We need a 20-inch oil diffusion vacuum pump for the builders of vacuum furnaces and coaters. Their old pumps are wearing out and they want a replacement that bolts into the same pipework. Plan on 150 a year at a works cost of around €9,000. It hangs under the chamber's valve. The valve takes a 20-inch ASA flange: 698.5 mm outside, 28.5 thick, 539.8 bore, 20 holes of 31.8 on 635, with the O-ring groove on our side. The backing line has a 9-inch ASA flange, 8 holes of 19 on 190.5. Ours must face up, 625 mm out from the pump's axis and 584 mm below the valve face. They also want a KF25 port for a gauge near the inlet.

Room is 1,350 mm high and 1,200 by 800 mm in plan, with 250 mm clear underneath. The lift tables are good for 260 kg. Power is 480 V three-phase, 16 A continuous at most, through a contactor in their cabinet. Cooling water is 6.5 l/min at 4 bar, up to 27 °C going in, and it must come back below 65 °C. Hoses have male NPT ends, 1/4 or 3/8 inch. The backing pump can only promise 0.5 mbar under load. The chamber has to get down to 1e-6 mbar, with as little oil as possible finding its way up into it.

These run overnight with nobody near, so if the water stops or the oil runs out, the pump must switch its own heat off. Burnt-out heating has to be replaced from below with the pump still hanging. Once a year they take the pump down and wash everything inside, so that must all come out through the inlet without cutting. The oil level should be readable from outside.

---

**What the brief fixes**

Two flanges settle the skeleton: an inlet of 539.8 bore on top, and a foreline 625 mm out that faces up, 584 mm lower. Between them I need a boiler, jets of oil vapour that drive gas downward, and a cold wall for the vapour to condense on. The hard loads are 1 bar from outside, hot oil within, and 12 kW or so passing through the wall into little water.

At 480 V, 16 A gives 13.3 kW. Six elements of 2 kW make 12 kW. Wired as three parallel pairs in delta, they draw 12,000 / (480 × 1.73) = 14.4 A. At 5.7 l/min that heat warms the water by 12 / (0.095 × 4.18) = 30 K, so it leaves at 57 °C at worst.

**Holding back 0.5 mbar**

The jets are ring nozzles, at radii of 45, 135, 182 and 225 mm from the top down. Each has a 4 mm gap. The small top one leaves the bore open to gas, and the larger ones compress it.

The lowest ring alone is a poor match for the backing pump. Its throat, at the lip's inner edge, is 2π × 199 × 4 = 5,000 mm², and it spreads into an annulus of 69,800 mm², fourteen times as large. To bring that ratio down to 3.7 the gap would have to be about 15 mm, which is more throat than all my nozzles together, and 12 kW can't feed it. So I add a fifth jet, an ejector with a 64 mm throat, which blows sideways into the foreline. A cone there narrows to 122.3 mm, or 3.7 throat areas. I estimate that it holds about 0.85 mbar, still to be tested.

The foreline goes on through a bought 5-inch long-radius elbow and a riser. In the riser stand rings and disks in turn. The 96 mm disks cover the rings' 88 mm windows, so oil has no straight way out. A circlip keeps the stack down during roughing.

**Clean oil for the top jet**

Oil returns down the wall and enters the stack through eight slots 10 mm high at its foot. The 4.7 l charge stands 4.7e6 / 228,900 = 20.5 mm deep when cold. In service vapour pressure pushes it up outside the stack. At the scale's hot mark, 58 mm, about 12 mm is left inside, so the slots stay sealed. Light fractions boil off on the way inward. A central tube of 90 mm, with a bell over the middle of the pool, feeds the top nozzle from the oil that arrives last.

Above that nozzle sits a water-cooled copper cap that catches stray vapour. With the loop of tube round it, it shadows a circle of 109 mm radius, a sixth of the bore. I give up some pumping speed for less oil in the chamber.

**A wall that is cooled but light**

A water jacket would cool evenly, but it puts 4 bar of water on top of the atmosphere. Treated as an endless tube, a 5 mm steel shell buckles at 2E/(1−ν²) × (t/D)³ = 3.5 bar. That is over three times the vacuum load, but below the jacket's 5 bar. Keeping the same margin takes 8.5 mm of wall, about 58 kg more, which breaks the 260 kg limit. I use 5 mm and braze on 12.7 mm copper tube, about 16 turns, closer together at the bottom.

Our bender takes 6 m, so the coil is six lengths with five socket couplings held clear of the shell. Those add ten brazed joints to pressure test. The cap, the body coil and the foreline coil run in series through the customer's hoses.

Stainless would resist rust better, but the cost aim rules it out for the body. Bare, degreased mild steel serves on the vacuum side, and the outside is painted. The shell is rolled, seam welded, then bored for its ports. Flanges are cut from plate and turned, and their seal faces are finished after welding.

**Heat from below**

Immersed heaters would heat the oil directly, but each would need a vacuum-tight lead-through and couldn't be changed from outside. I clamp flat sector heaters under a 16 mm boiler plate. Atmosphere pushes this plate up with 0.1 × π × 269.9² = 22.9 kN against a shoulder in the skirt. As a freely supported disc it sees about 35 MPa at the centre, and the rod's blind hole there roughly doubles that. Mild steel, which yields at about 150 MPa when this hot, carries these 70 MPa.

Each heater has a 12 mm clamp plate on three M12 studs, with a thin dimpled stainless plate between, renewed at every change. Ceramic fibre and a sheet cover close the bottom.

Three normally closed switches sit in series with the coil of the customer's contactor: 85 °C on the cooled wall, 250 °C at the boiler, and a hand-reset cut-out at 280 °C. The boiler pair sits outside the heater space, where it can be reached, and reads the wall beside the pool.

**A stack that comes out**

Turned nozzle stages up to half a metre across would be mostly swarf. At 150 a year, spun 2 mm aluminium suits the cost aim. Spacers 4 mm high, and a turned hub at the top nozzle, set the gaps, so the spinning needn't. Three floor pins centre the foot and aim the ejector. Pressed pins would have to be washed in place, so these screw in and come out with a long 4 mm key. The oil slots are 6 mm wide and the pins 8, so the stack drops home at one angle only.

An M8 rod and a spring hold it down with about 40 N. The spring has 16 − 6 × 1.8 = 5.2 mm left before it goes solid, and the pins stand 6 mm proud, so an inrush of air can't lift the stack off them. The spring also takes up the aluminium's extra growth, about 6e-6 × 1,064 × 200 = 1.3 mm.

The cap rests loose on the rod's coupling, and its two water legs leave through O-ring glands closed by hand.

**Order of assembly**

Weld shell, boiler plate, gauge port, glands and inlet flange, with unbroken beads on the vacuum side. Turn the faces, then weld on the studs. Braze and test the body coil, slide it on and braze it. Add the brackets, switch housing and sight housing. Weld the foreline, leak test it bare, wind its coil and weld it in. Leak test the whole and paint the outside. Heaters, switches, box, wiring, cover and warning plate follow. Then come the pins, rod, stack, cap and glands, and last the baffle, sight glass, plugs and seals.

**Check against the brief**

- Flanges, foreline position, KF25 port, NPT ends: met. Bolt holes are 20 of 31.8 on 635 and 8 of 19 on 190.5.
- Room: met. 1,219 of 1,350 high, 1,089 by 713 of 1,200 by 800 in plan; the switch housing sets the width.
- Mass: met, 227 kg of 260.
- Current: met, 14.4 A of 16, or 15.2 A if the elements run 5% strong.
- Water: met by the sum, 5.7 of 6.5 l/min and 57 °C out, under 65. Flow through all three passages is to be tested.
- Backing at 0.5 mbar, 1e-6 mbar in the chamber, oil reaching the chamber: to be tested.
- Heat off by itself: to be tested. I estimate that the wall by the boiler switches runs at 180 to 220 °C and climbs 17 K a minute when dry, so the 250 °C switch opens within about four minutes. A thermocouple on the first pump must confirm this. How soon the 85 °C switch opens once the water stops must be timed too.
- Heaters from below: met. One is 54 mm tall over its terminals, against 250 mm of room.
- Washing: met for the jet stack, rod, floor pins and cold cap, which come out through the inlet. Missed for the baffle, which comes out through the foreline flange. Before release the buyer must say whether the baffle, which can't pass the elbow, may leave by the foreline. The stack's foot is 500 mm across. The tightest place is 2 mm between the ejector's mouth and the cone, so it must be lifted straight.
- Oil level: met, with a sight glass and marked scale. The cold and hot marks, 21 and 58 mm above the floor, lie beside its 96 mm slot.
- Cost: not costed. It has to be priced at 150 a year against the €9,000. Mild steel, spun stages and the bought elbow serve it.

One hazard stays open: air let in while the oil is hot can ignite its vapour. A yellow plate on the terminal box's lid warns of it, and the manual requires interlocks on the customer's valves that keep air out until the oil has cooled. The buyer has yet to be asked whether they will fit them.

design.py (build123d, millimetres) builds the pieces and their assembly, and ends with product, the parts list, where each made piece names the folder of its shop programs. Its other words: bodies: what moves as one, the first standing still; joins: how the copies of a body hold; joints: a tree, each at 0 in the pose drawn; stops: copies that meet at the end of a range; order: each copy with the way it comes from, and how far; show: about six seconds of the product at work; comes_out: pulls right out; in_place: wound, tied or threaded where it sits; yearly: how many are made in a year; spec: the ratings, loads, sizes and flows of such a product; turn: leaves its place by turning; harnesses: wires and cables with their ends, holds and runs, cut to length; fills: oil, gas, sand, potting or vacuum in a vessel, not drawn. Part 1 of 3:

FILE: design.py
"""Oil diffusion vacuum pump, 20-inch size: 12 kW, four ring nozzles and an ejector."""
from math import acos, atan2, cos, degrees, hypot, pi, radians, sin, sqrt, tan

from build123d import *

# Angles named _AZ run round the pump from the foreline (+x); _Z are heights over the floor.

# Body
HEIGHT, BORE = 1219, 539.8
WALL = 5
R_IN, R_OUT = BORE / 2, BORE / 2 + WALL
WELD_GAP, SOLDER_GAP = 0.2, 0.05  # a side; the coils are pulled tight before brazing
EDGE = 0.5  # chamfer on turned rims
SOCKET_GAP, SOCKET_LEAD = 0.8, 2  # a flange's socket takes rolled shell or raw pipe, and its chamfer draws that round
SEAM_AZ, SEAM_GAP = -96, 0.2
SKIRT_HOLES, SKIRT_HOLE_Z = [(SEAM_AZ, 15), (-156, 8)], 55
FLOOR_Z, BOILER_T, SEAT_D = 82, 16, 542.5  # the skirt is bored up to a shoulder for the boiler plate
HEATER_Z = FLOOR_Z - BOILER_T
HANDLE_AZ, HANDLE_Z, HANDLE_D, HANDLE_R, HANDLE_LEG = (-116, 18), 72, 10, 38, 24
HANDLE_SEAT = (10.4, 1.5)  # blind seats place the handles for welding

# Inlet flange, ASA 20 inch; a groove is inside diameter, width, depth
INLET_D, INLET_T, INLET_SOCKET = 698.5, 28.5, 14.5
INLET_BOLTS, INLET_GROOVE, INLET_CORD = (635, 20, 31.8), (549.4, 12.2, 6.35), 8.4
SHELL_H = HEIGHT - INLET_T + INLET_SOCKET

# Foreline: a cone, a 5-inch long-radius elbow, a riser and an ASA flange of 9 inches
FORE_X, FORE_Z, FORE_TOP = 625, 247, 635
PIPE_D, ELBOW_WALL, ELBOW_R, RISER_D, RISER_WALL = 141.3, 9.5, 190.5, 141, 6.5
FORE_D, FORE_T, FORE_BORE, FORE_SOCKET = 228.6, 19.1, 128.5, 6
FORE_BOLTS, FORE_GROOVE, FORE_CORD = (190.5, 8, 19), (134.9, 9.7, 2.3), 3
FORE_RING = 134  # stretched over the inner wall of its wide groove
ELBOW_X, RISER_Z = FORE_X - ELBOW_R, FORE_Z + ELBOW_R
RISER_L = FORE_TOP - FORE_T + FORE_SOCKET - RISER_Z
CONE_X, CONE_D, CONE_BORE, CONE_SPIGOT = 256, 159, 144, 20
LAND_D, LAND = 147, (64, 176)  # the taper pauses under the coil, which is wound at one radius
CONE_L = ELBOW_X - CONE_X

# Foreline baffle: rings and disks in turn, standing on the elbow's thicker wall under a circlip
BAFFLE_T, BAFFLE_RING, BAFFLE_DISK, BAFFLE_WINDOWS, BAFFLE_SPOKE = 1.5, 126, 96, (24, 88), 6
BAFFLE_SPACER, BAFFLE_PLATES, BAFFLE_ROD, BAFFLE_TIP_Z = (12, 1.5, 34), 5, 210, 629
BAFFLE_Z = [RISER_Z + k * (BAFFLE_T + BAFFLE_SPACER[2]) for k in range(BAFFLE_PLATES)]
CLIP_D, CLIP_T, CLIP_GROOVE, CLIP_FLOAT = 132, 4, 4.15, 2
CLIP_AT = BAFFLE_Z[-1] + BAFFLE_T + CLIP_FLOAT - RISER_Z

TUBE_D, TUBE_WALL, TUBE_BEND, TUBE_GRIP = 12.7, 1.5, 32, 20
COIL_R = R_OUT + TUBE_D / 2 + SOLDER_GAP
COIL_AZ, COIL_Z, COIL_LEAD, CLOSE_PITCH, OPEN_PITCH = -43, 327, 34, 39.4, 65.7
# Degrees wound and pitch, from the bottom up, in the bender's lengths of under 6 m, joined by socket couplings at the back
COIL_LENGTHS = [[(920, CLOSE_PITCH)], [(1044, CLOSE_PITCH)], [(614, CLOSE_PITCH), (430, OPEN_PITCH)], [(1044, OPEN_PITCH)], [(1044, OPEN_PITCH)], [(382, OPEN_PITCH)]]
BRIDGE_ANGLE, BRIDGE_END = 20, 25  # the tube's ends are bent to hold each coupling clear of the shell
SLEEVE_D, SLEEVE_SOCKET, SLEEVE_STOP = 15, 10, 2  # the coupling
CONE_COIL_X, CONE_START, CONE_WOUND, CONE_PITCH = 327, 75, 1605, 23.5
RISER_COIL_Z, RISER_START, RISER_WOUND, RISER_PITCH = 457, -5, 1507, 26.5
FORE_LEAD, SWEEP_R, SWEEP_CORNER = 23, 220, (670, 20, 240)  # the tube sweeps along the back of the elbow
TEE_D, TEE_L, TEE_SOCKET, TEE_BOSS, TEE_H, TEE_CAP = 15, 30, 7, 18, 20, 7
NPT_1_4, NPT_3_8, NPT_PITCH, NPT_DEPTH = 13.7, 17.1, 1.411, 11

# Gauge port, KF25
GAUGE_AZ, GAUGE_Z, GAUGE_FACE, GAUGE_L = -56, 1132, 304, 35
KF_D, KF_RIM, KF_RECESS, KF_DEEP, KF_TUBE, KF_BORE, KF_WEB = 40, 3, 26.2, 2.5, 28, 24, 3.9
KF_SLOPE = tan(radians(15))
KF_BACK = KF_RIM + KF_SLOPE * (KF_D - KF_TUBE) / 2

# Sight glass, with the fill plug above and the drain plug below
SIGHT_AZ, SIGHT_Z, SIGHT_BACK = -47, 127, 338
NECK_D, NECK_BORE, NECK_SOCKET = 101.6, 90.2, 3
SIGHT_D, SIGHT_T, COVER_T, SIGHT_BOLTS, SLOT = 150, 22, 8, (133, 6, 6.6), (96, 14)
GLASS_D, GLASS_T, CUSHION_T, RECESS_D, RECESS_DEEP, SIGHT_TAP = 110, 9.5, 1.3, 111, 11, 14
GLASS_GROOVE, CORD = (94.8, 4.9, 2.6), 3.53  # O-ring 240, squeezed 21%, and 26% when vacuum seats the glass
SCALE, SCALE_AT, SCALE_SCREWS = (27, 84, 1), (-20.5, -3), 72
TICKS, TICK_DEEP = [(16, 3), (-21, 1.5)], 0.3  # hot and cold level: height on the scale, width
TICK_L = 10
BOSS_AT, BOSS_D, BOSS_L, BOSS_SEAL = 302, 38, 38, (32.6, 2.7)
PLUG_AF, PLUG_HEAD, PLUG_M, PLUG_L, PLUG_COLLAR = 36, 12, 20, 26, (23.4, 2.4)  # O-ring 213 on the collar
FINE_PITCH, RELIEF_W, RELIEF_DEEP = 1.5, 3.15, 1.15
COVER_FACE, BOSS_TOP = SIGHT_BACK + SIGHT_T + COVER_T, NECK_BORE / 2 + BOSS_L

# Jet stack; a nozzle is the radius and height of the lip that its vapour passes over
NOZZLE_4, NOZZLE_3, NOZZLE_2, NOZZLE_1 = (225, 455), (182, 665), (135, 875), (45, 1140)
JET_T, JET_CORNER, JET_GAP, JET_SLOPE = 2, 4, 4, tan(radians(30))
LIP, SHOULDER, SKIRT, SCREW_INSET, JET_SCREW_AZ = 26, 34, 32, 16, (60, 180, 300)
SPACER_D, STEP = 10, JET_T + JET_GAP
CLINCH_HOLE, WAVE_WASHER = 6.4, (10, 5.3, 0.5)  # M5 clinch nuts in the lips; DIN 137 washers follow the hot sheet as it settles
FOOT_R, FOOT_H, NOTCH_H, NOTCH_DEEP, NOTCH_CORNER = 250, 45, 10, 22, 2.5
PIN_D, PIN_H, PIN_AZ = 8, 6, (90, 180, 270)  # three pins centre the foot and aim the ejector
PIN_M, PIN_L, PIN_TAP, PIN_NECK, PIN_SOCKET = 6, 8, 10, (4.4, 2), (4, 4)  # they screw in down to a shoulder, and come out for washing
OIL_SLOT, OIL_SLOTS_AT = 6, (-60, 60)  # too narrow for a pin, so that the stack drops only with its ejector at the foreline
NOTCHES = [(az, at, OIL_SLOT) for az in range(0, 360, 90) for at in OIL_SLOTS_AT] + [(az, 0, PIN_D + 0.8) for az in PIN_AZ]  # side, offset, width: for the oil, for the pins
EJECTOR_X, EJECTOR_L, EJECTOR_D, EJECTOR_THROAT, EJECTOR_MOUTH = 217, 37, 80, 64, 76  # the cone narrows to 3.7 throat areas, to hold 0.85 mbar
BELL_R, BELL_TOP, BELL_LIFT = 94, 150, 3  # covers the top jet's share of the heaters
ORIFICE_RIM, ORIFICE_SPIGOT, ORIFICE_HUB, ORIFICE_HOLES, ORIFICE_FUNNEL = 6, 8, 20, (54, 6, 22), 28
CHIMNEY_D, CHIMNEY_Z = 2 * NOZZLE_1[0], BELL_TOP - 5
CHIMNEY_L = NOZZLE_1[1] - ORIFICE_RIM - CHIMNEY_Z
ROD_D, ROD_HOLE, ROD_IN, ROD_TAP, ROD_THREAD = 8, 8.5, 8, 10, 20
VENT_D, VENT_L, CROSS_VENT_D, ROD_VENT = 2.5, 25, 2, 22.5  # holes that let the air out from under the rod and out of the coupling
SPRING_D, SPRING_WIRE, SPRING_L, SPRING_FREE = 16, 1.8, 16, 21  # goes solid before the stack can lift off its pins
COUPLING_NUT_H, COUPLING_NUT_FLANGE = 8, (17.9, 1.2)  # DIN 6923 M8: it sets the spring's length, and the coupling is locked against it
COUPLING_L, COUPLING_ON = 23, 8
COUPLING = (17, COUPLING_L, ROD_D, 6.8, 11, 5)  # across flats, length, thread, its core and depth, top thread
COUPLING_VENT = COUPLING[4] + 1.5
CAP_Z = NOZZLE_1[1] + JET_GAP
COUPLING_Z = CAP_Z + JET_T + SPRING_L + COUPLING_NUT_H
ROD_L = COUPLING_Z - FLOOR_Z + ROD_IN + COUPLING_ON

# Cold cap and the two glands of its water tube, midway between the inlet's bolts
# The cap lies loose on the coupling, round a shoulder screw. The hot rod lifts it 3.5, and its legs swing 0.7 degrees in the glands' O-rings, which allow 1.6.
COLD_Z, COLD_R, COLD_H, COLD_ANGLE, COLD_HOLE = COUPLING_Z + COUPLING_L, 90, 92, radians(8), 7
GLAND_AZ, GLAND_Z, GLAND_OFFSET, GLAND_AT = 117, 1163, 48.5, 260
GLAND_D, GLAND_L, GLAND_BARREL, GLAND_M = 32, 35, 22, 24
GLAND_MOUTH, GLAND_THROAT, GLAND_SEAT = 28, 14, 27  # the flared mouth lets the cap tilt out
GLAND_RING, GLAND_BORE, GLAND_GROOVE = 12.29, 18.1, 4.8  # O-ring 206: squeezed 23% on the tube, it fills three quarters of its groove
FOLLOWER_COLLAR, TUBE_HOLE = (21.5, 3), 13.25  # the collar stops on the body's end
GLAND_NUT_D, GLAND_NUT_L, GLAND_NUT_BACK = 29, 14, 3  # knurled and done up by hand; it leaves 35 round each flange bolt for a socket
COLD_TUBE_END, UNION_L, UNION_SOCKET = 330, 40, 16
UNION_SLEEVE, UNION_SLEEVE_AT = (17, 12.1, 7), 3  # rubber, so that the union slides off again when its nut is slackened

# Switch housing, on the outside of the boiler at the back: x across, y up, z away from the pump
# Its switches read the wall beside the pool's cool rim, which runs at 180 to 220 C and climbs 17 K a minute once the boiler is dry.
HOUSING_AZ, HOUSING_Z, HOUSING_W, HOUSING_T, HOUSING_D, HOUSING_SAG = 72, 65, 120, 3, 85, 6
HATCH_PLAY, HATCH_LIP, HATCH_SCREWS = 0.4, 20, (40, 75)
TRIP_AZ, TRIP_Z = (HOUSING_AZ - 5, HOUSING_AZ + 5), 91  # the boiler's switch and its cut-out
HOUSING_ENTRY, BUSH_Z = (-35, 40), 26  # the conduit comes in at the side; the heater leads go on through a bush in the skirt

# Heaters: six sectors, each given as its half at +y; the leads come in along the middle of the first
SECTOR_AZ = range(HOUSING_AZ, HOUSING_AZ + 360, 60)
HEATER_PATH, HEATER_W, HEATER_T = [(185, 42), (88, 12), (80, 31), (205, 102), (232, 35)], 9, 8
SECTOR = [(62, 32), (208, 116), (244, 40)]
STUDS, STUD_L, STUD_HOLE, NUT_ROOM = [(118, 0), (200, 70), (200, -70)], 50, 14, 25  # one near each corner of a clamp plate
CRUSH_T, DIMPLE, DIMPLES = 0.5, (76, 3, 1.2), [(96, 0), (160, 44), (160, -44), (219, 44), (219, -44)]
CLAMP_T, BLANKET_T, PLATE_T, PLATE_D = 12, 12.7, 1.5, 536
BOTTOM_T, SUNK_HEAD, SINK_D = 3, 11.2, 10.2  # ISO 10642 M5, a little proud, so that its cone stays off the post
CRUSH_Z = HEATER_Z - HEATER_T
CLAMP_Z = CRUSH_Z - CRUSH_T - DIMPLE[2] - CLAMP_T
NUT = {5: (8, 4.7), 8: (13, 6.8), 12: (18, 10.8)}  # ISO 4032: across flats, height
WASHER = (24, 13, 2.5)  # ISO 7089 M12
RETAINER_Z = CLAMP_Z - WASHER[2] - NUT[12][1] - PLATE_T
POST_L = 24
POST = (19, POST_L, 12, 10.2, 15.5, 5)  # as COUPLING
BOTTOM_Z = RETAINER_Z - POST_L - BOTTOM_T
LINK_Z, LINK_W, TERMINAL_L, TERMINAL_BUSH = 21, 12, 23, (11, 5.2, 8)  # each link is clamped between two nuts, below a ceramic bush
COLD_END_Z = LINK_Z + PLATE_T + NUT[5][1] + TERMINAL_BUSH[2]
TRUNK_TIE, BRANCH_TIE, TIE_ROOM = 185, 95, 14
TERMINAL_R, TERMINAL_AZ = hypot(*HEATER_PATH[0]), degrees(atan2(*HEATER_PATH[0][::-1]))
LINK_L, LINK_R = 2 * TERMINAL_R * sin(radians(30 - TERMINAL_AZ)), TERMINAL_R * cos(radians(30 - TERMINAL_AZ))
SWITCH_SCREWS, SWITCH_EAR, SWITCH_TAP = 24, 0.8, 7
PHENOLIC_SWITCH, CERAMIC_SWITCH = (17, 11, 20), (16.2, 13, 22)  # cap, height of the body and of the tabs

# Terminal box: x across, y up, z away from the pump
BOX_AZ, BOX_Z, BOX_AT = 30, 546, 300
BOX_W, BOX_H, BOX_D, BOX_T, BOX_LIP, RELIEF = 203, 254, 102, 1.5, 18, 4
KNOCKOUTS, KNOCKOUT_H = [(0, 37, 42), (-48, 31, 27.5), (48, 31, 27.5)], 0.8  # along the wall, from the back, diameter
LID_SCREWS, BOX_SCREWS_X, BOX_SCREWS_Y = (160, 242), (-65, 65), (-74, 97)
WARNING, WARNING_SCREWS, WARNING_SIGN = (120, 80, 1), (108, 68), (24, 19)  # the sign is a triangle: outer and inner radius
BRACKET_W, BRACKET_T, BRACKET_LEG, BRACKET_HOLE_Y = 170, 5, 33, 22
PAD, PAD_WINDOW, PAD_Y = (36, 20), (40, 22), 21  # a pad carries the wall's heat to each thermal switch
BLOCK, BLOCK_Y, BLOCK_SCREWS, POLE_PITCH, POLE_Z = (96, 36, 30), -47, 108, 16, 14
EARTH_AT, LOCK_WASHER, LID_WASHER = (-75, 20), (10, 5.3, 0.6), (8, 4.3, 0.5)  # toothed washers earth the box and its covers through the paint
CONDUIT_D, CONDUIT_BORE, CONDUIT_AT, CONDUIT_RIB = 26, 20, 45, 11
CONDUIT_BEND, CONDUIT_LEGS = 115, (50, 150)  # it sweeps round the back to the switch housing
CONNECTOR_M, CONNECTOR_L, CONNECTOR_SOCKET, CONNECTOR_THREAD = 25, 20, 12, 11
CLEAR = {2: 2.4, 4: 4.5, 5: 5.5, 6: 6.6, 25: 25.5}  # clearance holes
PILOT = 3.3  # for 4.2 tapping screws

UP, DOWN = (Align.CENTER, Align.CENTER, Align.MIN), (Align.CENTER, Align.CENTER, Align.MAX)
FLIP = Rot(180, 0, 0)


def polar(az, r, z=0):
    return Vector(r * cos(radians(az)), r * sin(radians(az)), z)


def radial(az, r, z):
    """A place on the pump's side: z points outward, y up."""
    return Plane(polar(az, r, z), polar(az + 90, 1), polar(az, 1)).location


def mirrored(half):
    return half + [(x, -y) for x, y in reversed(half)]


def bolt_circle(circle, count, *_):
    """Holes that straddle the x axis."""
    return PolarLocations(circle / 2, count, 180 / count)


def turned(*outline):
    """A solid of revolution about z from its corners (r, z)."""
    with BuildPart() as piece:
        with BuildSketch(Plane.XZ):
            Polygon(*outline, align=None)
        revolve(axis=Axis.Z)
    return piece.part


def ring(outside, inside, height):
    with BuildPart() as piece:
        Cylinder(outside / 2, height, align=UP)
        Hole(inside / 2)
    return piece.part


def hex_chamfer(flats):
    """The cone that takes off a hexagon's corners: radius, and depth from the face."""
    return [(0.49 * flats, 0), (0.59 * flats, 0.06 * flats)]


def hexagon(flats, low, high):
    cone = hex_chamfer(flats)
    with BuildPart() as piece:
        with BuildSketch(Plane.XY.offset(low)):
            RegularPolygon(flats / 2, 6, major_radius=False)
        extrude(amount=high - low)
        add(turned((0, low), *[(r, low + z) for r, z in cone], *[(r, high - z) for r, z in cone[::-1]], (0, high)), mode=Mode.INTERSECT)
    return piece.part


# Bent tube and rod. A route is the plane of the first end (z along the stock, x toward the first bend) and its moves.

def stations(plane, moves):
    """The section's plane before each move and after the last."""
    places = [plane.location]
    for word, size, *bend in moves:
        if word == "BEND":
            radius, pitch = bend
            step = Pos(radius, pitch * size / 360) * Rot(0, size, 0) * Pos(-radius, 0)
        else:
            step = Pos(0, 0, size) if word == "FEED" else Rot(0, 0, size)
        places.append(places[-1] * step)
    return [Plane(place) for place in places]


def bend_arcs(plane, angle, radius, pitch):
    # A bend, or a helix whose pitch eases in and out over 4 degrees, as a chain of tangent arcs
    count = angle // 60 + 1
    marks = [0, *[4 + (angle - 8) * k / count for k in range(count + 1)], angle] if pitch else [0, angle]
    places = [stations(plane, [("BEND", mark, radius, pitch)])[1] for mark in marks]
    if not pitch:
        return [Edge.make_tangent_arc(plane.origin, plane.z_dir, places[1].origin)]
    ways = [(at.z_dir + at.y_dir * pitch / (2 * pi * radius) * (0 < mark < angle)).normalized() for at, mark in zip(places, marks)]
    arcs = []
    for a, b, s, t in zip(places, places[1:], ways, ways[1:]):
        chord = b.origin - a.origin
        leg = chord.length**2 / (chord.dot(s + t) + hypot(chord.dot(s + t), (s - t).length * chord.length))
        arcs.append(Edge.make_tangent_arc(a.origin, s, a.origin + (chord + (s - t) * leg) / 2))
        arcs.append(Edge.make_tangent_arc(arcs[-1] @ 1, arcs[-1] % 1, b.origin))
    return arcs


def centre_line(route):
    places, path = stations(*route), []
    for here, there, (word, *sizes) in zip(places, places[1:], route[1]):
        if word != "TURN":
            path += bend_arcs(here, *sizes) if word == "BEND" else [Edge.make_line(here.origin, there.origin)]
    return Wire(path)


def bent(route, d=TUBE_D, wall=TUBE_WALL):
    with BuildPart() as piece:
        with BuildSketch(route[0]):
            Circle(d / 2)
            if wall:
                Circle(d / 2 - wall, mode=Mode.SUBTRACT)
        sweep(path=centre_line(route))
    return piece.part


def run_between(start, corners, end):
    """The moves from one plane to another round corners (point, radius)."""
    moves = []
    for (corner, radius), (target, _) in zip(corners, [*corners[1:], (end.origin, 0)]):
        here = stations(start, moves)[-1]
        out = here.to_local_coords(target) - here.to_local_coords(corner)
        angle = out.get_angle(Vector(0, 0, 1))
        moves += [("FEED", (corner - here.origin).length - radius * tan(radians(angle / 2))), ("TURN", degrees(atan2(out.Y, out.X))), ("BEND", angle, radius, 0)]
    toward = stations(start, moves)[-1].to_local_coords(end.origin + end.x_dir)
    return [*moves, ("FEED", toward.Z), ("TURN", degrees(atan2(toward.Y, toward.X)))]


def body_coil_routes():
    """Each length starts in the coupling in which the one below it ends."""
    lengths = [[("BEND", angle, COIL_R, -pitch) for angle, pitch in length] for length in COIL_LENGTHS]
    half = radians(BRIDGE_ANGLE)
    ramp = ((COIL_R - TUBE_BEND) * sin(half) - BRIDGE_END - SLEEVE_STOP / 2) / cos(half)
    lead, bridge = [("FEED", COIL_LEAD)], [("FEED", ramp), ("BEND", BRIDGE_ANGLE, TUBE_BEND, 0), ("FEED", BRIDGE_END)]
    ends, routes = [lead, *[bridge] * (len(lengths) - 1), lead], []
    start = Plane(polar(COIL_AZ, COIL_R, COIL_Z), polar(COIL_AZ, -1), polar(COIL_AZ - 90, 1)).offset(-COIL_LEAD)
    for first, turns, last in zip(ends, lengths, ends[1:]):
        routes.append((start, first[::-1] + turns + last))
        start = stations(*routes[-1])[-1].offset(SLEEVE_STOP)
    return routes


def coil_route(k):
    return Plane.XY, body_coil_routes()[k][1]


def foreline_coil_route():
    """Round the cone, along the back of the elbow, and up the riser."""
    leg = TUBE_GRIP + 1.4 * TUBE_BEND
    cone_r, riser_r = ((d + TUBE_D) / 2 + SOLDER_GAP for d in (LAND_D, RISER_D))
    start = Plane(Pos(CONE_COIL_X, 0, FORE_Z) * Rot(CONE_START, 0, 0) * Plane((0, 0, cone_r), (0, 0, -1), (0, 1, 0)).location).offset(-FORE_LEAD)
    on_cone = [("FEED", FORE_LEAD), ("BEND", CONE_WOUND, cone_r, -CONE_PITCH)]
    leave = stations(start, on_cone)[-1]
    enter = Plane(polar(RISER_START, riser_r, RISER_COIL_Z) + (FORE_X, 0), polar(RISER_START, -1), polar(RISER_START - 90, 1))
    corners = [(leave.offset(leg).origin, TUBE_BEND), (Vector(SWEEP_CORNER), SWEEP_R), (enter.offset(-leg).origin, TUBE_BEND)]
    return start, [*on_cone, *run_between(leave, corners, enter), ("BEND", RISER_WOUND, riser_r, -RISER_PITCH), ("FEED", FORE_LEAD)]


def cold_tube_route():
    """Two parallel legs along x and a loop that lies on the cold cap."""
    loop = COLD_R + (COLD_Z - GLAND_Z) * tan(COLD_ANGLE) + (JET_T + TUBE_D / 2 + SOLDER_GAP) / cos(COLD_ANGLE)
    span = loop + TUBE_BEND
    swing = acos((GLAND_OFFSET + TUBE_BEND) / hypot(span, TUBE_GRIP)) - atan2(TUBE_GRIP, span)
    leg = [("FEED", COLD_TUBE_END - span * sin(swing) - TUBE_GRIP * cos(swing)), ("BEND", degrees(swing), TUBE_BEND, 0), ("FEED", TUBE_GRIP), ("TURN", 180)]
    return Plane((COLD_TUBE_END, GLAND_OFFSET, 0), (0, 1, 0), (-1, 0, 0)), [*leg, ("BEND", 180 + 2 * degrees(swing), loop, 0), *reversed(leg)]


def handle_route():
    return Plane((0, -HANDLE_R, 0), (0, 1, 0), (0, 0, 1)), [("FEED", HANDLE_LEG), ("BEND", 180, HANDLE_R, 0), ("FEED", HANDLE_LEG)]


def make_bottom_coil():
    return bent(coil_route(0))


def make_close_coil():
    return bent(coil_route(1))


def make_middle_coil():
    return bent(coil_route(2))


def make_open_coil():
    return bent(coil_route(3))


def make_top_coil():
    return bent(coil_route(5))


def make_foreline_coil():
    return bent(foreline_coil_route())


def make_cold_cap_tube():
    return bent(cold_tube_route())


def make_handle():
    return bent(handle_route(), HANDLE_D, 0)


def tee_places():
    """A tee on each end of both coils: z is its port, and the tube comes from -x."""
    body, foreline = body_coil_routes(), foreline_coil_route()
    ends = [(body[0][0], -1), (stations(*body[-1])[-1], 1), (foreline[0], -1), (stations(*foreline)[-1], 1)]
    return [Plane(end.offset(way * (TEE_L / 2 - TEE_SOCKET)).origin, end.z_dir * way, -end.x_dir).location for end, way in ends]


# The welded body

def gland_places(at):
    return [radial(GLAND_AZ, at, GLAND_Z) * Pos(side * GLAND_OFFSET, 0) for side in (-1, 1)]


def shell_ports():
    """Place on the outside, diameter and depth of each hole in the shell."""
    through = [(radial(0, R_OUT, FORE_Z), CONE_D + 2 * WELD_GAP), (radial(SIGHT_AZ, R_OUT, SIGHT_Z), NECK_BORE),
               (radial(GAUGE_AZ, R_OUT, GAUGE_Z), KF_TUBE + 2 * WELD_GAP), (radial(HOUSING_AZ, R_OUT, BUSH_Z), CLEAR[25]),
               *[(place, GLAND_D + 2 * WELD_GAP) for place in gland_places(R_OUT)],
               *[(radial(az, R_OUT, SKIRT_HOLE_Z), d) for az, d in SKIRT_HOLES]]
    seats = [radial(az, R_OUT, HANDLE_Z + side * HANDLE_R) for az in HANDLE_AZ for side in (-1, 1)]
    return [(*hole, 5 * WALL) for hole in through] + [(place, *HANDLE_SEAT) for place in seats]


def make_shell():
    with BuildPart() as shell:
        add(ring(2 * R_OUT, BORE, SHELL_H))
        Hole(SEAT_D / 2, FLOOR_Z)
        with Locations(radial(SEAM_AZ, R_OUT, SHELL_H / 2)):
            Box(SEAM_GAP, SHELL_H, 4 * WALL, mode=Mode.SUBTRACT)
        for place, d, deep in shell_ports():
            with Locations(place):
                Hole(d / 2, deep)
    return shell.part


def socket_line(pipe, deep):
    r = pipe / 2 + SOCKET_GAP
    return [(r + SOCKET_LEAD, 0), (r, SOCKET_LEAD), (r, deep)]


def flange(outside, bore, thick, pipe, socket, groove, bolts):
    """A flat-faced flange with an O-ring groove on top and a socket for its pipe below."""
    inside, wide, deep = groove
    with BuildPart() as piece:
        add(ring(outside, bore, thick))
        add(turned((0, 0), *socket_line(pipe, socket), (0, socket)), mode=Mode.SUBTRACT)
        with Locations((0, 0, thick - deep)):
            add(ring(inside + 2 * wide, inside, deep), mode=Mode.SUBTRACT)
        with bolt_circle(*bolts):
            Hole(bolts[2] / 2)
        chamfer(piece.edges().filter_by(GeomType.CIRCLE).group_by(SortBy.RADIUS)[-1], EDGE)
    return piece.part


def make_inlet_flange():
    return flange(INLET_D, BORE, INLET_T, 2 * R_OUT, INLET_SOCKET, INLET_GROOVE, INLET_BOLTS)


def make_foreline_flange():
    return flange(FORE_D, FORE_BORE, FORE_T, RISER_D, FORE_SOCKET, FORE_GROOVE, FORE_BOLTS)


PINS = [polar(az, FOOT_R - JET_T / 2) for az in PIN_AZ]


def make_boiler_plate():
    with BuildPart() as plate:
        Cylinder(SEAT_D / 2 - WELD_GAP, BOILER_T, align=UP)
        chamfer(plate.edges().sort_by(Axis.Z)[-1], EDGE)
        with Locations((0, 0, BOILER_T)):
            Hole(ROD_D / 2, ROD_TAP)
            Hole(6.8 / 2, ROD_TAP + 2)
            with Locations(*PINS):
                Hole(PIN_M / 2, PIN_TAP)
                Hole(5 / 2, PIN_TAP + 2)
    return plate.part


def make_floor_pin():
    r, m, (neck, wide), (key, deep) = PIN_D / 2, PIN_M / 2, PIN_NECK, PIN_SOCKET
    with BuildPart() as pin:
        add(turned((0, PIN_H), (r - EDGE, PIN_H), (r, PIN_H - EDGE), (r, 0), (neck / 2, 0), (neck / 2, -wide),
                   (m, -wide), (m, EDGE - PIN_L), (m - EDGE, -PIN_L), (0, -PIN_L)))
        with BuildSketch(Plane.XY.offset(PIN_H)):
            RegularPolygon(key / 2, 6, major_radius=False)
        extrude(amount=-deep, mode=Mode.SUBTRACT)
        Hole(CROSS_VENT_D / 2)  # lets the air out from under the pin
    return pin.part


CONE_TAPER = [(PIPE_D / 2, CONE_L), (LAND_D / 2, LAND[1]), (LAND_D / 2, LAND[0]), (CONE_D / 2, CONE_SPIGOT)]


def make_foreline_cone():
    return turned(*CONE_TAPER, (CONE_D / 2, 0), (CONE_BORE / 2, 0), (PIPE_D / 2 - ELBOW_WALL, CONE_L))


def make_elbow():
    with BuildPart() as elbow:
        with BuildSketch(Plane.YZ):
            Circle(PIPE_D / 2)
            Circle(PIPE_D / 2 - ELBOW_WALL, mode=Mode.SUBTRACT)
        revolve(axis=Axis((0, 0, ELBOW_R), (0, -1, 0)), revolution_arc=90)
    return elbow.part


def make_riser():
    with BuildPart() as riser:
        add(ring(RISER_D, RISER_D - 2 * RISER_WALL, RISER_L))
        with Locations((0, 0, CLIP_AT)):
            Cylinder(CLIP_D / 2, CLIP_GROOVE, align=UP, mode=Mode.SUBTRACT)  # DIN 472 groove
    return riser.part


def make_baffle_ring():
    with BuildPart() as plate:
        with BuildSketch():
            Circle(BAFFLE_RING / 2)
            Circle(BAFFLE_WINDOWS[1] / 2, mode=Mode.SUBTRACT)
            Circle(BAFFLE_WINDOWS[0] / 2)
            Rectangle(BAFFLE_DISK, BAFFLE_SPOKE)
            Circle(ROD_HOLE / 2, mode=Mode.SUBTRACT)
        extrude(amount=BAFFLE_T)
    return plate.part


def make_baffle_disk():
    return ring(BAFFLE_DISK, ROD_HOLE, BAFFLE_T)


def make_baffle_spacer():
    d, wall, length = BAFFLE_SPACER
    return ring(d, d - 2 * wall, length)


KF_FACE = [(KF_RECESS / 2, -KF_DEEP), (KF_RECESS / 2, 0), (KF_D / 2, 0), (KF_D / 2, -KF_RIM), (KF_TUBE / 2, -KF_BACK)]


def make_gauge_port():
    return turned((KF_BORE / 2, -KF_DEEP), *KF_FACE, (KF_TUBE / 2, -GAUGE_L), (KF_BORE / 2, -GAUGE_L))


# Sight glass

NECK_L = SIGHT_BACK + NECK_SOCKET - R_OUT


def make_sight_neck():
    with BuildPart() as neck:
        with Locations((0, 0, -WALL)):
            add(ring(NECK_D, NECK_BORE, NECK_L + WALL))
        with Locations(Location((0, 0, -R_OUT), (90, 0, 0))):
            Cylinder(R_OUT, 2 * NECK_D, mode=Mode.SUBTRACT)  # saddle on the shell
        with Locations(Location((0, 0, BOSS_AT - R_OUT), (90, 0, 0))):
            Hole(BOSS_D / 2 + WELD_GAP)
    return neck.part


def make_sight_flange():
    inside, wide, deep = GLASS_GROOVE
    with BuildPart() as piece:
        add(ring(SIGHT_D, NECK_BORE, SIGHT_T))
        Hole(NECK_D / 2 + WELD_GAP, NECK_SOCKET)
        with Locations((0, 0, SIGHT_T)):
            Hole(RECESS_D / 2, RECESS_DEEP)
        with Locations((0, 0, SIGHT_T - RECESS_DEEP - deep)):
            add(ring(inside + 2 * wide, inside, deep), mode=Mode.SUBTRACT)
        with Locations((0, 0, SIGHT_T)), bolt_circle(*SIGHT_BOLTS):
            Hole(6 / 2, SIGHT_TAP)
            Hole(5 / 2, SIGHT_TAP + 2)
    return piece.part


SCALE_HOLES = [Pos(0, side * SCALE_SCREWS / 2) for side in (-1, 1)]


def make_sight_cover():
    with BuildPart() as cover:
        with BuildSketch():
            Circle(SIGHT_D / 2)
            SlotOverall(*SLOT, rotation=90, mode=Mode.SUBTRACT)
        extrude(amount=COVER_T)
        with bolt_circle(*SIGHT_BOLTS):
            Hole(SIGHT_BOLTS[2] / 2)
        with Locations(SCALE_AT), Locations(*SCALE_HOLES):
            Hole(2 / 2)
    return cover.part


def make_level_scale():
    with BuildPart() as plate:
        Box(*SCALE, align=UP)
        with Locations(*SCALE_HOLES):
            Hole(CLEAR[2] / 2)
        with BuildSketch(Plane.XY.offset(SCALE[2])):
            for y, wide in TICKS:
                with Locations((SCALE[0] / 2, y)):
                    Rectangle(2 * TICK_L, wide)
        extrude(amount=-TICK_DEEP, mode=Mode.SUBTRACT)
    return plate.part


def make_plug_boss():
    with BuildPart() as boss:
        Cylinder(BOSS_D / 2, BOSS_L, align=DOWN)
        chamfer(boss.edges().sort_by(Axis.Z)[-1], EDGE)
        CounterBoreHole(PLUG_M / 2, BOSS_SEAL[0] / 2, BOSS_SEAL[1])
    return boss.part


def make_oil_plug():
    r, (collar, high) = PLUG_M / 2, PLUG_COLLAR
    with BuildPart() as plug:
        add(hexagon(PLUG_AF, 0, PLUG_HEAD))
        add(turned((0, 0), (collar / 2, 0), (collar / 2, -high), (r, -high), (r, 1 - PLUG_L), (r - 1, -PLUG_L), (0, -PLUG_L)))
        with Locations((0, 0, -high - RELIEF_W)):
            add(ring(collar, PLUG_M - 2 * RELIEF_DEEP, RELIEF_W), mode=Mode.SUBTRACT)
    return plug.part


# Spun pieces, each given by its inside line (r, z) from the centre hole to the rim

def mandrel(line):
    """The line with its corners rounded, so that the sheet bends at JET_CORNER either way."""
    points = [Vector(at) for at in line]
    radii = [JET_CORNER + JET_T * ((b - a).cross(c - b).Z > 0) for a, b, c in zip(points, points[1:], points[2:])]
    with BuildLine(mode=Mode.PRIVATE) as inside:
        FilletPolyline(*points, radius=radii)
    return Wire(inside.edges())


def spun(line):
    inside = mandrel(line)
    with BuildPart() as piece:
        with BuildSketch(Plane.XZ):
            with BuildLine():
                add(inside.offset_2d(JET_T, side=Side.LEFT))
            make_face()
        revolve(axis=Axis.Z)
    return piece.part


def hood(nozzle, neck, lift=0):
    """From the radius neck: a cone, the shoulder over a nozzle's lip, and the skirt that turns the jet down."""
    r, z = nozzle[0] + lift, nozzle[1] + JET_GAP + lift
    return [(neck, z + (r - SHOULDER - neck) / JET_SLOPE), (r - SHOULDER, z), (r + JET_T, z), (r + JET_T + SKIRT * JET_SLOPE, z - SKIRT)]


def lip(nozzle):
    r, z = nozzle
    return [(r - LIP, z - JET_T), (r - JET_T, z - JET_T)]


def topped(hole, line):
    return [(hole / 2, line[0][1]), *line]


SPUN = {
    "Jet base": [*lip(NOZZLE_4), (NOZZLE_4[0] - JET_T, FLOOR_Z + FOOT_H + (FOOT_R - NOZZLE_4[0]) / JET_SLOPE), (FOOT_R - JET_T, FLOOR_Z + FOOT_H), (FOOT_R - JET_T, FLOOR_Z)],
    "Fourth stage": lip(NOZZLE_3) + hood(NOZZLE_4, NOZZLE_3[0] - JET_T),
    "Third stage": lip(NOZZLE_2) + hood(NOZZLE_3, NOZZLE_2[0] - JET_T),
    "Third shield": topped(2 * (NOZZLE_2[0] + JET_GAP), hood(NOZZLE_3, NOZZLE_2[0] + 2 * JET_GAP, STEP)),
    "Second stage": topped(CHIMNEY_D + 2 * WELD_GAP, hood(NOZZLE_2, NOZZLE_1[0] + 2 * STEP)),
    "Second shield": topped(CHIMNEY_D + 2 * JET_GAP, hood(NOZZLE_2, NOZZLE_1[0] + 2.5 * STEP, STEP)),
    "Top cap": topped(ROD_HOLE, hood(NOZZLE_1, 0)[2:]),
    "Fractionating bell": topped(CHIMNEY_D + 2 * WELD_GAP, [(BELL_R - (BELL_TOP - FLOOR_Z - BELL_LIFT) * JET_SLOPE, BELL_TOP), (BELL_R, FLOOR_Z + BELL_LIFT)]),
    "Cold cap": topped(COLD_HOLE, [(COLD_R, COLD_Z), (COLD_R + COLD_H * tan(COLD_ANGLE), COLD_Z - COLD_H)]),
}
# At a nozzle a piece is the lip (0), the hood (1) or the shield (2)
SCREWED_AT = {"Jet base": [(NOZZLE_4, 0)], "Fourth stage": [(NOZZLE_3, 0), (NOZZLE_4, 1)], "Third stage": [(NOZZLE_2, 0), (NOZZLE_3, 1)],
              "Third shield": [(NOZZLE_3, 2)], "Second stage": [(NOZZLE_2, 1)], "Second shield": [(NOZZLE_2, 2)]}
LAYER_HOLE = (CLINCH_HOLE, CLEAR[5], CLEAR[5])
LAYERS = [(NOZZLE_4, 1), (NOZZLE_3, 2), (NOZZLE_2, 2)]  # hoods on spacers above each lip


def jet_screws(nozzle, lift=0):
    return [Pos(polar(az, nozzle[0] - SCREW_INSET, nozzle[1] + lift)) for az in JET_SCREW_AZ]


def stage(name):
    with BuildPart() as piece:
        add(spun(SPUN[name]))
        for nozzle, layer in SCREWED_AT[name]:
            with Locations(*jet_screws(nozzle, layer * STEP)):
                Hole(LAYER_HOLE[layer] / 2, STEP)
    return piece.part


def make_jet_base():
    with BuildPart() as base:
        add(stage("Jet base"))
        with Locations(radial(0, NOZZLE_4[0], FORE_Z)):
            Hole(EJECTOR_D / 2 + WELD_GAP, 2 * STEP)
        for az, offset, wide in NOTCHES:
            with BuildSketch(radial(az, FOOT_R, FLOOR_Z) * Pos(offset, 0)):
                RectangleRounded(wide, 2 * NOTCH_H, NOTCH_CORNER)
            extrude(amount=NOTCH_DEEP, both=True, mode=Mode.SUBTRACT)
    return base.part


def make_fourth_stage():
    return stage("Fourth stage")


def make_third_stage():
    return stage("Third stage")


def make_third_shield():
    return stage("Third shield")


def make_second_stage():
    return stage("Second stage")


def make_second_shield():
    return stage("Second shield")


def make_top_cap():
    return spun(SPUN["Top cap"])


def make_fractionating_bell():
    return spun(SPUN["Fractionating bell"])


def make_cold_cap():
    return spun(SPUN["Cold cap"])


def make_fractionating_tube():
    return ring(CHIMNEY_D, CHIMNEY_D - 2 * JET_T, CHIMNEY_L)


EJECTOR_BORE = [(EJECTOR_MOUTH / 2, EJECTOR_L), (EJECTOR_THROAT / 2, 6), (EJECTOR_THROAT / 2, 0)]
ORIFICE_FIT, ORIFICE_H = CHIMNEY_D - 2 * JET_T - 0.4, ORIFICE_RIM + ORIFICE_SPIGOT


def make_ejector():
    return turned((EJECTOR_D / 2, 0), (EJECTOR_D / 2, EJECTOR_L), *EJECTOR_BORE)


def make_orifice_plug():
    with BuildPart() as plug:
        Cylinder(CHIMNEY_D / 2, ORIFICE_RIM, align=DOWN)
        chamfer(plug.edges().sort_by(Axis.Z)[-1], JET_T)
        Cylinder(ORIFICE_FIT / 2, ORIFICE_H, align=DOWN)
        Cylinder(ORIFICE_HUB / 2, JET_GAP, align=UP)  # sets the top nozzle's gap
        with Locations(Pos(0, 0, -ORIFICE_H) * FLIP):
            CounterSinkHole(ROD_HOLE / 2, ORIFICE_FUNNEL / 2, counter_sink_angle=90)  # finds the rod's tip as the stack is lowered
        with bolt_circle(*ORIFICE_HOLES):
            Hole(ORIFICE_HOLES[2] / 2)
    return plug.part


def make_gap_spacer():
    return ring(SPACER_D, CLEAR[5], JET_GAP)


def rod(d, length):
    with BuildPart() as piece:
        Cylinder(d / 2, length, align=UP)
        chamfer(piece.edges().filter_by(GeomType.CIRCLE), 0.1 * d)
    return piece.part


def make_centre_rod():
    with BuildPart() as piece:
        add(rod(ROD_D, ROD_L))
        add(turned((0, 0), (VENT_D / 2, 0), (VENT_D / 2, VENT_L - 0.3 * VENT_D), (0, VENT_L)), mode=Mode.SUBTRACT)
        with Locations(radial(90, 0, ROD_VENT)):
            Hole(CROSS_VENT_D / 2)
    return piece.part


def make_jet_spring():
    return ring(SPRING_D, SPRING_D - 2 * SPRING_WIRE, SPRING_L)  # the coil's envelope


def pillar(flats, length, thread, core, deep, screw):
    """Hexagon bar tapped from below, with a smaller thread on through its top."""
    with BuildPart() as piece:
        add(hexagon(flats, 0, length))
        Hole(thread / 2, deep)
        Hole(core / 2, deep + 3)
        Hole(screw / 2)
    return piece.part


def make_jet_coupling():
    with BuildPart() as piece:
        add(pillar(*COUPLING))
        with Locations(radial(90, 0, COUPLING_VENT)):
            Hole(CROSS_VENT_D / 2)
    return piece.part


# Glands

GLAND_FLARE = [(GLAND_MOUTH / 2, 0), (GLAND_THROAT / 2, GLAND_SEAT - 2)]
GLAND_POCKET = [(GLAND_BORE / 2 + EDGE, GLAND_L), (GLAND_BORE / 2, GLAND_L - 1.5), (GLAND_BORE / 2, GLAND_SEAT)]


def make_gland_body():
    r = GLAND_M / 2
    with BuildPart() as body:
        add(turned(*GLAND_FLARE, (GLAND_THROAT / 2, GLAND_SEAT), *GLAND_POCKET[::-1],
                   (r - 1, GLAND_L), (r, GLAND_L - 1), (r, GLAND_BARREL), (GLAND_D / 2, GLAND_BARREL), (GLAND_D / 2, 0)))
        with Locations((0, 0, GLAND_BARREL)):
            add(ring(GLAND_D, GLAND_M - 2 * RELIEF_DEEP, RELIEF_W), mode=Mode.SUBTRACT)
    return body.part


FOLLOWER_D, FOLLOWER_NOSE, GLAND_NUT_DEEP = GLAND_BORE - 0.2, GLAND_L - GLAND_SEAT - GLAND_GROOVE, GLAND_NUT_L - GLAND_NUT_BACK


def make_gland_follower():
    with BuildPart() as piece:
        Cylinder(FOLLOWER_COLLAR[0] / 2, FOLLOWER_COLLAR[1], align=UP)
        Cylinder(FOLLOWER_D / 2, FOLLOWER_NOSE, align=DOWN)
        Hole(TUBE_HOLE / 2)
    return piece.part


def make_gland_nut():
    with BuildPart() as piece:
        with Locations((0, 0, GLAND_NUT_BACK)):
            Cylinder(GLAND_NUT_D / 2, GLAND_NUT_L, align=DOWN)  # the knurl is drawn plain
        chamfer(piece.edges().filter_by(GeomType.CIRCLE).sort_by(Axis.Z)[0], EDGE)
        Cylinder(GLAND_M / 2, GLAND_NUT_DEEP, align=DOWN, mode=Mode.SUBTRACT)
        Cylinder(GLAND_M / 2 + 0.25, RELIEF_W, align=DOWN, mode=Mode.SUBTRACT)
        Hole(GLAND_THROAT / 2)
    return piece.part


# Heaters and what holds them

SECTORS, TERMINALS = [Rot(0, 0, az) for az in SECTOR_AZ], mirrored(HEATER_PATH[:1])
SECTOR_HOLES = STUDS + TERMINALS
TIES = [SECTORS[0] * Pos(TRUNK_TIE, 0), *[sector * Rot(0, 0, TERMINAL_AZ) * Pos(BRANCH_TIE, 0) for sector in SECTORS]]


def make_heater():
    post = HEATER_Z - COLD_END_Z
    with BuildPart() as heater:
        with BuildLine(Plane.XY.offset(-HEATER_T / 2)) as path:
            FilletPolyline(*mirrored(HEATER_PATH), radius=HEATER_W)
        with BuildSketch(Plane(path.line @ 0, (0, 0, 1), path.line % 0)):
            RectangleRounded(HEATER_T, HEATER_W, 2)
        sweep()
        with Locations(*TERMINALS):
            Cylinder(HEATER_W / 2 + 0.5, post, align=DOWN)  # cold ends
            Cylinder(5 / 2, post + TERMINAL_L, align=DOWN)
    return heater.part


def sector_plate(thick):
    with BuildPart() as plate:
        with BuildSketch():
            Polygon(*mirrored(SECTOR)[::-1], align=None)
            with Locations(*SECTOR_HOLES):
                Circle(STUD_HOLE / 2, mode=Mode.SUBTRACT)
        extrude(amount=thick)
    return plate.part


def make_clamp_plate():
    return sector_plate(CLAMP_T)


def make_crush_plate():
    long, wide, high = DIMPLE
    with BuildPart() as plate:
        add(sector_plate(CRUSH_T))
        for z, mode in ((CRUSH_T, Mode.ADD), (0, Mode.SUBTRACT)):
            with BuildSketch(Plane.XY.offset(z)):
                with Locations(*DIMPLES):
                    SlotOverall(long + 2 * high, wide + 2 * high, rotation=90)
            extrude(amount=high, taper=45, mode=mode)
    return plate.part


def heater_disc(thick, stud_hole):
    """A disc under the clamps that clears studs, terminals and the leads' way in."""
    with BuildPart() as disc:
        with BuildSketch():
            Circle(PLATE_D / 2)
            with Locations(*SECTORS):
                with Locations(*STUDS):
                    Circle(stud_hole / 2, mode=Mode.SUBTRACT)
                with Locations(*TERMINALS):
                    Circle(NUT_ROOM / 2, mode=Mode.SUBTRACT)
            with Locations(polar(HOUSING_AZ, R_IN)):
                Circle(36, mode=Mode.SUBTRACT)
        extrude(amount=thick)
    return disc.part


def make_insulation():
    with BuildPart() as board:
        add(heater_disc(BLANKET_T, NUT_ROOM))
        with Locations(*TIES):
            Hole(TIE_ROOM / 2)  # room behind the cable ties
    return board.part


def make_retainer():
    with BuildPart() as retainer:
        add(heater_disc(PLATE_T, STUD_HOLE))
        with Locations(*TIES), GridLocations(0, 7, 1, 2):
            Box(10, 4, 4 * PLATE_T, mode=Mode.SUBTRACT)  # slots for the cable ties
    return retainer.part


def make_cover_post():
    return pillar(*POST)


POSTS = [sector * Pos(*STUDS[2]) for sector in SECTORS]
COVER_HOLES = [FLIP * post * FLIP for post in POSTS]  # seen from below


def make_bottom_cover():
    with BuildPart() as cover:
        Cylinder(PLATE_D / 2, BOTTOM_T, align=DOWN)
        with Locations(*COVER_HOLES):
            CounterSinkHole(CLEAR[5] / 2, SINK_D / 2, counter_sink_angle=90)
    return cover.part


def make_heater_link():
    with BuildPart() as link:
        with BuildSketch():
            SlotCenterToCenter(LINK_L, LINK_W, rotation=90)
            with GridLocations(0, LINK_L, 1, 2):
                Circle(CLEAR[5] / 2, mode=Mode.SUBTRACT)
        extrude(amount=PLATE_T)
    return link.part


# Terminal box

def make_terminal_box():
    t, bend = BOX_T, 2 * BOX_T
    with BuildPart() as box:
        with BuildSketch(Plane.YZ):  # back, top and bottom, with the lips for the lid
            with Locations((0, BOX_D / 2)):
                RectangleRounded(BOX_H, BOX_D, bend)
                RectangleRounded(BOX_H - 2 * t, BOX_D - 2 * t, t, mode=Mode.SUBTRACT)
            with Locations((0, BOX_D)):
                Rectangle(BOX_H - 2 * BOX_LIP, 2 * bend, mode=Mode.SUBTRACT)
        extrude(amount=BOX_W / 2 - bend, both=True)
        with BuildSketch(Plane.XZ):  # sides
            with Locations((0, BOX_D)):
                RectangleRounded(BOX_W, 2 * BOX_D, bend)
                RectangleRounded(BOX_W - 2 * t, 2 * (BOX_D - t), t, mode=Mode.SUBTRACT)
                Rectangle(BOX_W, BOX_D, align=(Align.CENTER, Align.MIN), mode=Mode.SUBTRACT)
        extrude(amount=BOX_H / 2 - bend, both=True)
        with GridLocations(BOX_W - 2 * bend, BOX_H - 2 * bend, 2, 2):
            Box(2 * RELIEF + 0.5, 2 * RELIEF + 0.5, 2 * RELIEF, mode=Mode.SUBTRACT)  # corner reliefs
        for out, half in (((-1, 0, 0), BOX_W / 2), ((1, 0, 0), BOX_W / 2), ((0, 1, 0), BOX_H / 2)):
            wall = Plane(Vector(out) * half, Vector(0, 0, 1).cross(Vector(out)), out)
            for along, back, d in KNOCKOUTS:
                with Locations(wall.location * Pos(along, back)):
                    Cylinder(d / 2, t + KNOCKOUT_H, align=DOWN)
                    Hole(d / 2, KNOCKOUT_H)
        with Locations(Location((0, -BOX_H / 2, CONDUIT_AT), (90, 0, 0))):
            Hole(CLEAR[25] / 2, bend)
        with Locations((0, PAD_Y)):
            Box(*PAD_WINDOW, 2 * bend, mode=Mode.SUBTRACT)
        for at, d in BOX_HOLES + [(Pos(0, 0, BOX_D) * at, PILOT) for at in LID_FIXINGS]:
            with Locations(at):
                Hole(d / 2, bend)
    return box.part

BOX_FIXINGS, LID_FIXINGS = [Pos(x, y) for x in BOX_SCREWS_X for y in BOX_SCREWS_Y], list(GridLocations(*LID_SCREWS, 2, 2))
BLOCK_FIXINGS = [Pos(side * BLOCK_SCREWS / 2, BLOCK_Y) for side in (-1, 1)]
BOX_HOLES = [*[(at, CLEAR[6]) for at in BOX_FIXINGS], *[(at, PILOT) for at in BLOCK_FIXINGS], (Pos(*EARTH_AT), 5)]


def make_box_lid():
    with BuildPart() as lid:
        with BuildSketch():
            RectangleRounded(BOX_W, BOX_H, 2 * BOX_T)
            with Locations(*WARNING_FIXINGS):
                Circle(2 / 2, mode=Mode.SUBTRACT)
            with Locations(*LID_FIXINGS):
                Circle(CLEAR[5] / 2, mode=Mode.SUBTRACT)
        extrude(amount=BOX_T)
    return lid.part


WARNING_FIXINGS = list(GridLocations(*WARNING_SCREWS, 2, 2))


def make_warning_plate():
    # Printed beside the sign: "Hot oil. Let no air in until it has cooled: its vapour can ignite."
    with BuildPart() as plate:
        Box(*WARNING, align=UP)
        with Locations(*WARNING_FIXINGS):
            Hole(CLEAR[2] / 2)
        with BuildSketch(Plane.XY.offset(WARNING[2])):
            with Locations((-WARNING[0] / 4, 0)):
                for r, mode in zip(WARNING_SIGN, (Mode.ADD, Mode.SUBTRACT)):
                    RegularPolygon(r, 3, rotation=90, mode=mode)
                for y, high in ((3, 9), (-5, 3)):
                    with Locations((0, y)):
                        Rectangle(3, high)
        extrude(amount=-TICK_DEEP, mode=Mode.SUBTRACT)
    return plate.part


BRACKET_HOLES = [Pos(x, BRACKET_HOLE_Y) for x in BOX_SCREWS_X]


def make_box_bracket():
    t, reach = BRACKET_T, 2 * (BOX_AT - R_OUT)
    with BuildPart() as bracket:
        with BuildSketch(Plane.YZ) as angle:
            Polygon((0, 0), (0, -reach), (t, -reach), (t, -t), (BRACKET_LEG, -t), (BRACKET_LEG, 0), align=None)
            fillet(angle.vertices().sort_by_distance((0, 0, 0))[0], 2 * t)
            fillet(angle.vertices().sort_by_distance((t, -t, 0))[0], t)
        extrude(amount=BRACKET_W / 2, both=True)
        with Locations(Location((0, 0, -BOX_AT), (90, 0, 0))):
            Cylinder(R_OUT, 4 * t, mode=Mode.SUBTRACT)  # lies on the shell between two turns of the coil
        with Locations(*BRACKET_HOLES):
            Hole(5 / 2)
    return bracket.part


SWITCH_HOLES = [Pos(side * SWITCH_SCREWS / 2, 0) for side in (-1, 1)]


def make_switch_pad():
    with BuildPart() as pad:
        Box(*PAD, BOX_AT + BOX_T - R_OUT + 1, align=DOWN)
        with Locations(Location((0, 0, -BOX_AT - BOX_T), (90, 0, 0))):
            Cylinder(R_OUT + SOLDER_GAP, PAD[1], mode=Mode.SUBTRACT)
        with Locations(*SWITCH_HOLES):
            Hole(3 / 2, SWITCH_TAP)
            Hole(2.5 / 2, SWITCH_TAP + 2)
    return pad.part


# Switch housing

ENTRY = Location((-HOUSING_W / 2, *HOUSING_ENTRY), (0, -90, 0))
HATCH_FIXINGS = [Location((side * HATCH_SCREWS[0], HOUSING_W / 2, HATCH_SCREWS[1]), (-90, 0, 0)) for side in (-1, 1)]
HATCH_H, HATCH_FACE = HOUSING_W + HATCH_PLAY + 2 * BOX_T, HOUSING_D + 2 * BOX_T


def make_switch_housing():
    inside = HOUSING_W - 2 * HOUSING_T
    with BuildPart() as housing:
        with BuildSketch(Plane.XY.offset(-HOUSING_SAG)):
            RectangleRounded(HOUSING_W, HOUSING_W, 2 * HOUSING_T)
            RectangleRounded(inside, inside, HOUSING_T, mode=Mode.SUBTRACT)
        extrude(amount=HOUSING_SAG + HOUSING_D)
        with Locations(Location((0, 0, -R_OUT), (90, 0, 0))):
            Cylinder(R_OUT, 2 * HOUSING_W, mode=Mode.SUBTRACT)  # saddle on the shell
        with Locations(ENTRY):
            Hole(CLEAR[25] / 2, 2 * HOUSING_T)
        with Locations(*HATCH_FIXINGS):
            Hole(5 / 2, 2 * HOUSING_T)
    return housing.part


def make_switch_cover():
    t = BOX_T
    with BuildPart() as cover:
        with BuildSketch(Plane.YZ):
            with Locations((-HATCH_PLAY / 2, HATCH_FACE - HATCH_LIP)):
                RectangleRounded(HATCH_H, 2 * HATCH_LIP, 2 * t)
                RectangleRounded(HATCH_H - 2 * t, 2 * (HATCH_LIP - t), t, mode=Mode.SUBTRACT)
                Rectangle(HATCH_H, HATCH_LIP, align=(Align.CENTER, Align.MAX), mode=Mode.SUBTRACT)
        extrude(amount=HOUSING_W / 2, both=True)
        with Locations(*HATCH_FIXINGS):
            Hole(CLEAR[5] / 2, 2 * t)
    return cover.part


# Bought parts

def make_coil_coupling():
    with BuildPart() as coupling:
        Cylinder(SLEEVE_D / 2, 2 * SLEEVE_SOCKET + SLEEVE_STOP)
        Hole(TUBE_D / 2 - 1)
        with Locations(*[(0, 0, side * (SLEEVE_SOCKET + SLEEVE_STOP) / 2) for side in (-1, 1)]):
            Cylinder(TUBE_D / 2 + SOLDER_GAP, SLEEVE_SOCKET, mode=Mode.SUBTRACT)
    return coupling.part


def make_water_tee():
    with BuildPart() as tee:
        with Locations(Plane.YZ):
            Cylinder(TEE_D / 2, TEE_L)
            Cylinder(TUBE_D / 2, TEE_L / 2 + TEE_CAP, align=UP)  # the capped end
        fillet(tee.edges().sort_by(Axis.X)[-1], 2)
        add(turned((0, 0), (TUBE_D / 2, 0), (TUBE_D / 2, 4), (TEE_BOSS / 2, 8), (TEE_BOSS / 2, TEE_H), (0, TEE_H)))
        with Locations(Plane.YZ.offset(-TEE_L / 2)):
            Hole(TUBE_D / 2 + SOLDER_GAP, TEE_SOCKET + 0.5)
            Hole(TUBE_D / 2 - TUBE_WALL, TEE_L - TEE_SOCKET)
        with Locations((0, 0, TEE_H)):
            Hole(NPT_1_4 / 2, NPT_DEPTH)
            Hole(9.5 / 2, TEE_H)
    return tee.part


def make_shipping_plug():
    r = NPT_1_4 / 2
    return turned((0, -6), (r - 0.5, -6), (r + 0.02, -5), (r + 0.02, 0), (9.5, 0), (9.5, 1.5), (4.5, 1.5), (4.5, -5), (0, -5))


def make_water_union():
    with BuildPart() as union:
        add(hexagon(22, 0, 14))
        Cylinder(9.5, UNION_L / 2, align=UP)
        add(hexagon(22, UNION_L / 2, UNION_L))
        Hole(TUBE_D / 2 + 0.1, UNION_SOCKET + 0.5)
        with Locations((0, 0, UNION_SLEEVE_AT)):
            Cylinder(UNION_SLEEVE[0] / 2, UNION_SLEEVE[2], align=UP, mode=Mode.SUBTRACT)
        with Locations((0, 0, UNION_L)):
            CounterBoreHole(TUBE_D / 2 - TUBE_WALL, NPT_3_8 / 2, NPT_DEPTH)
    return union.part
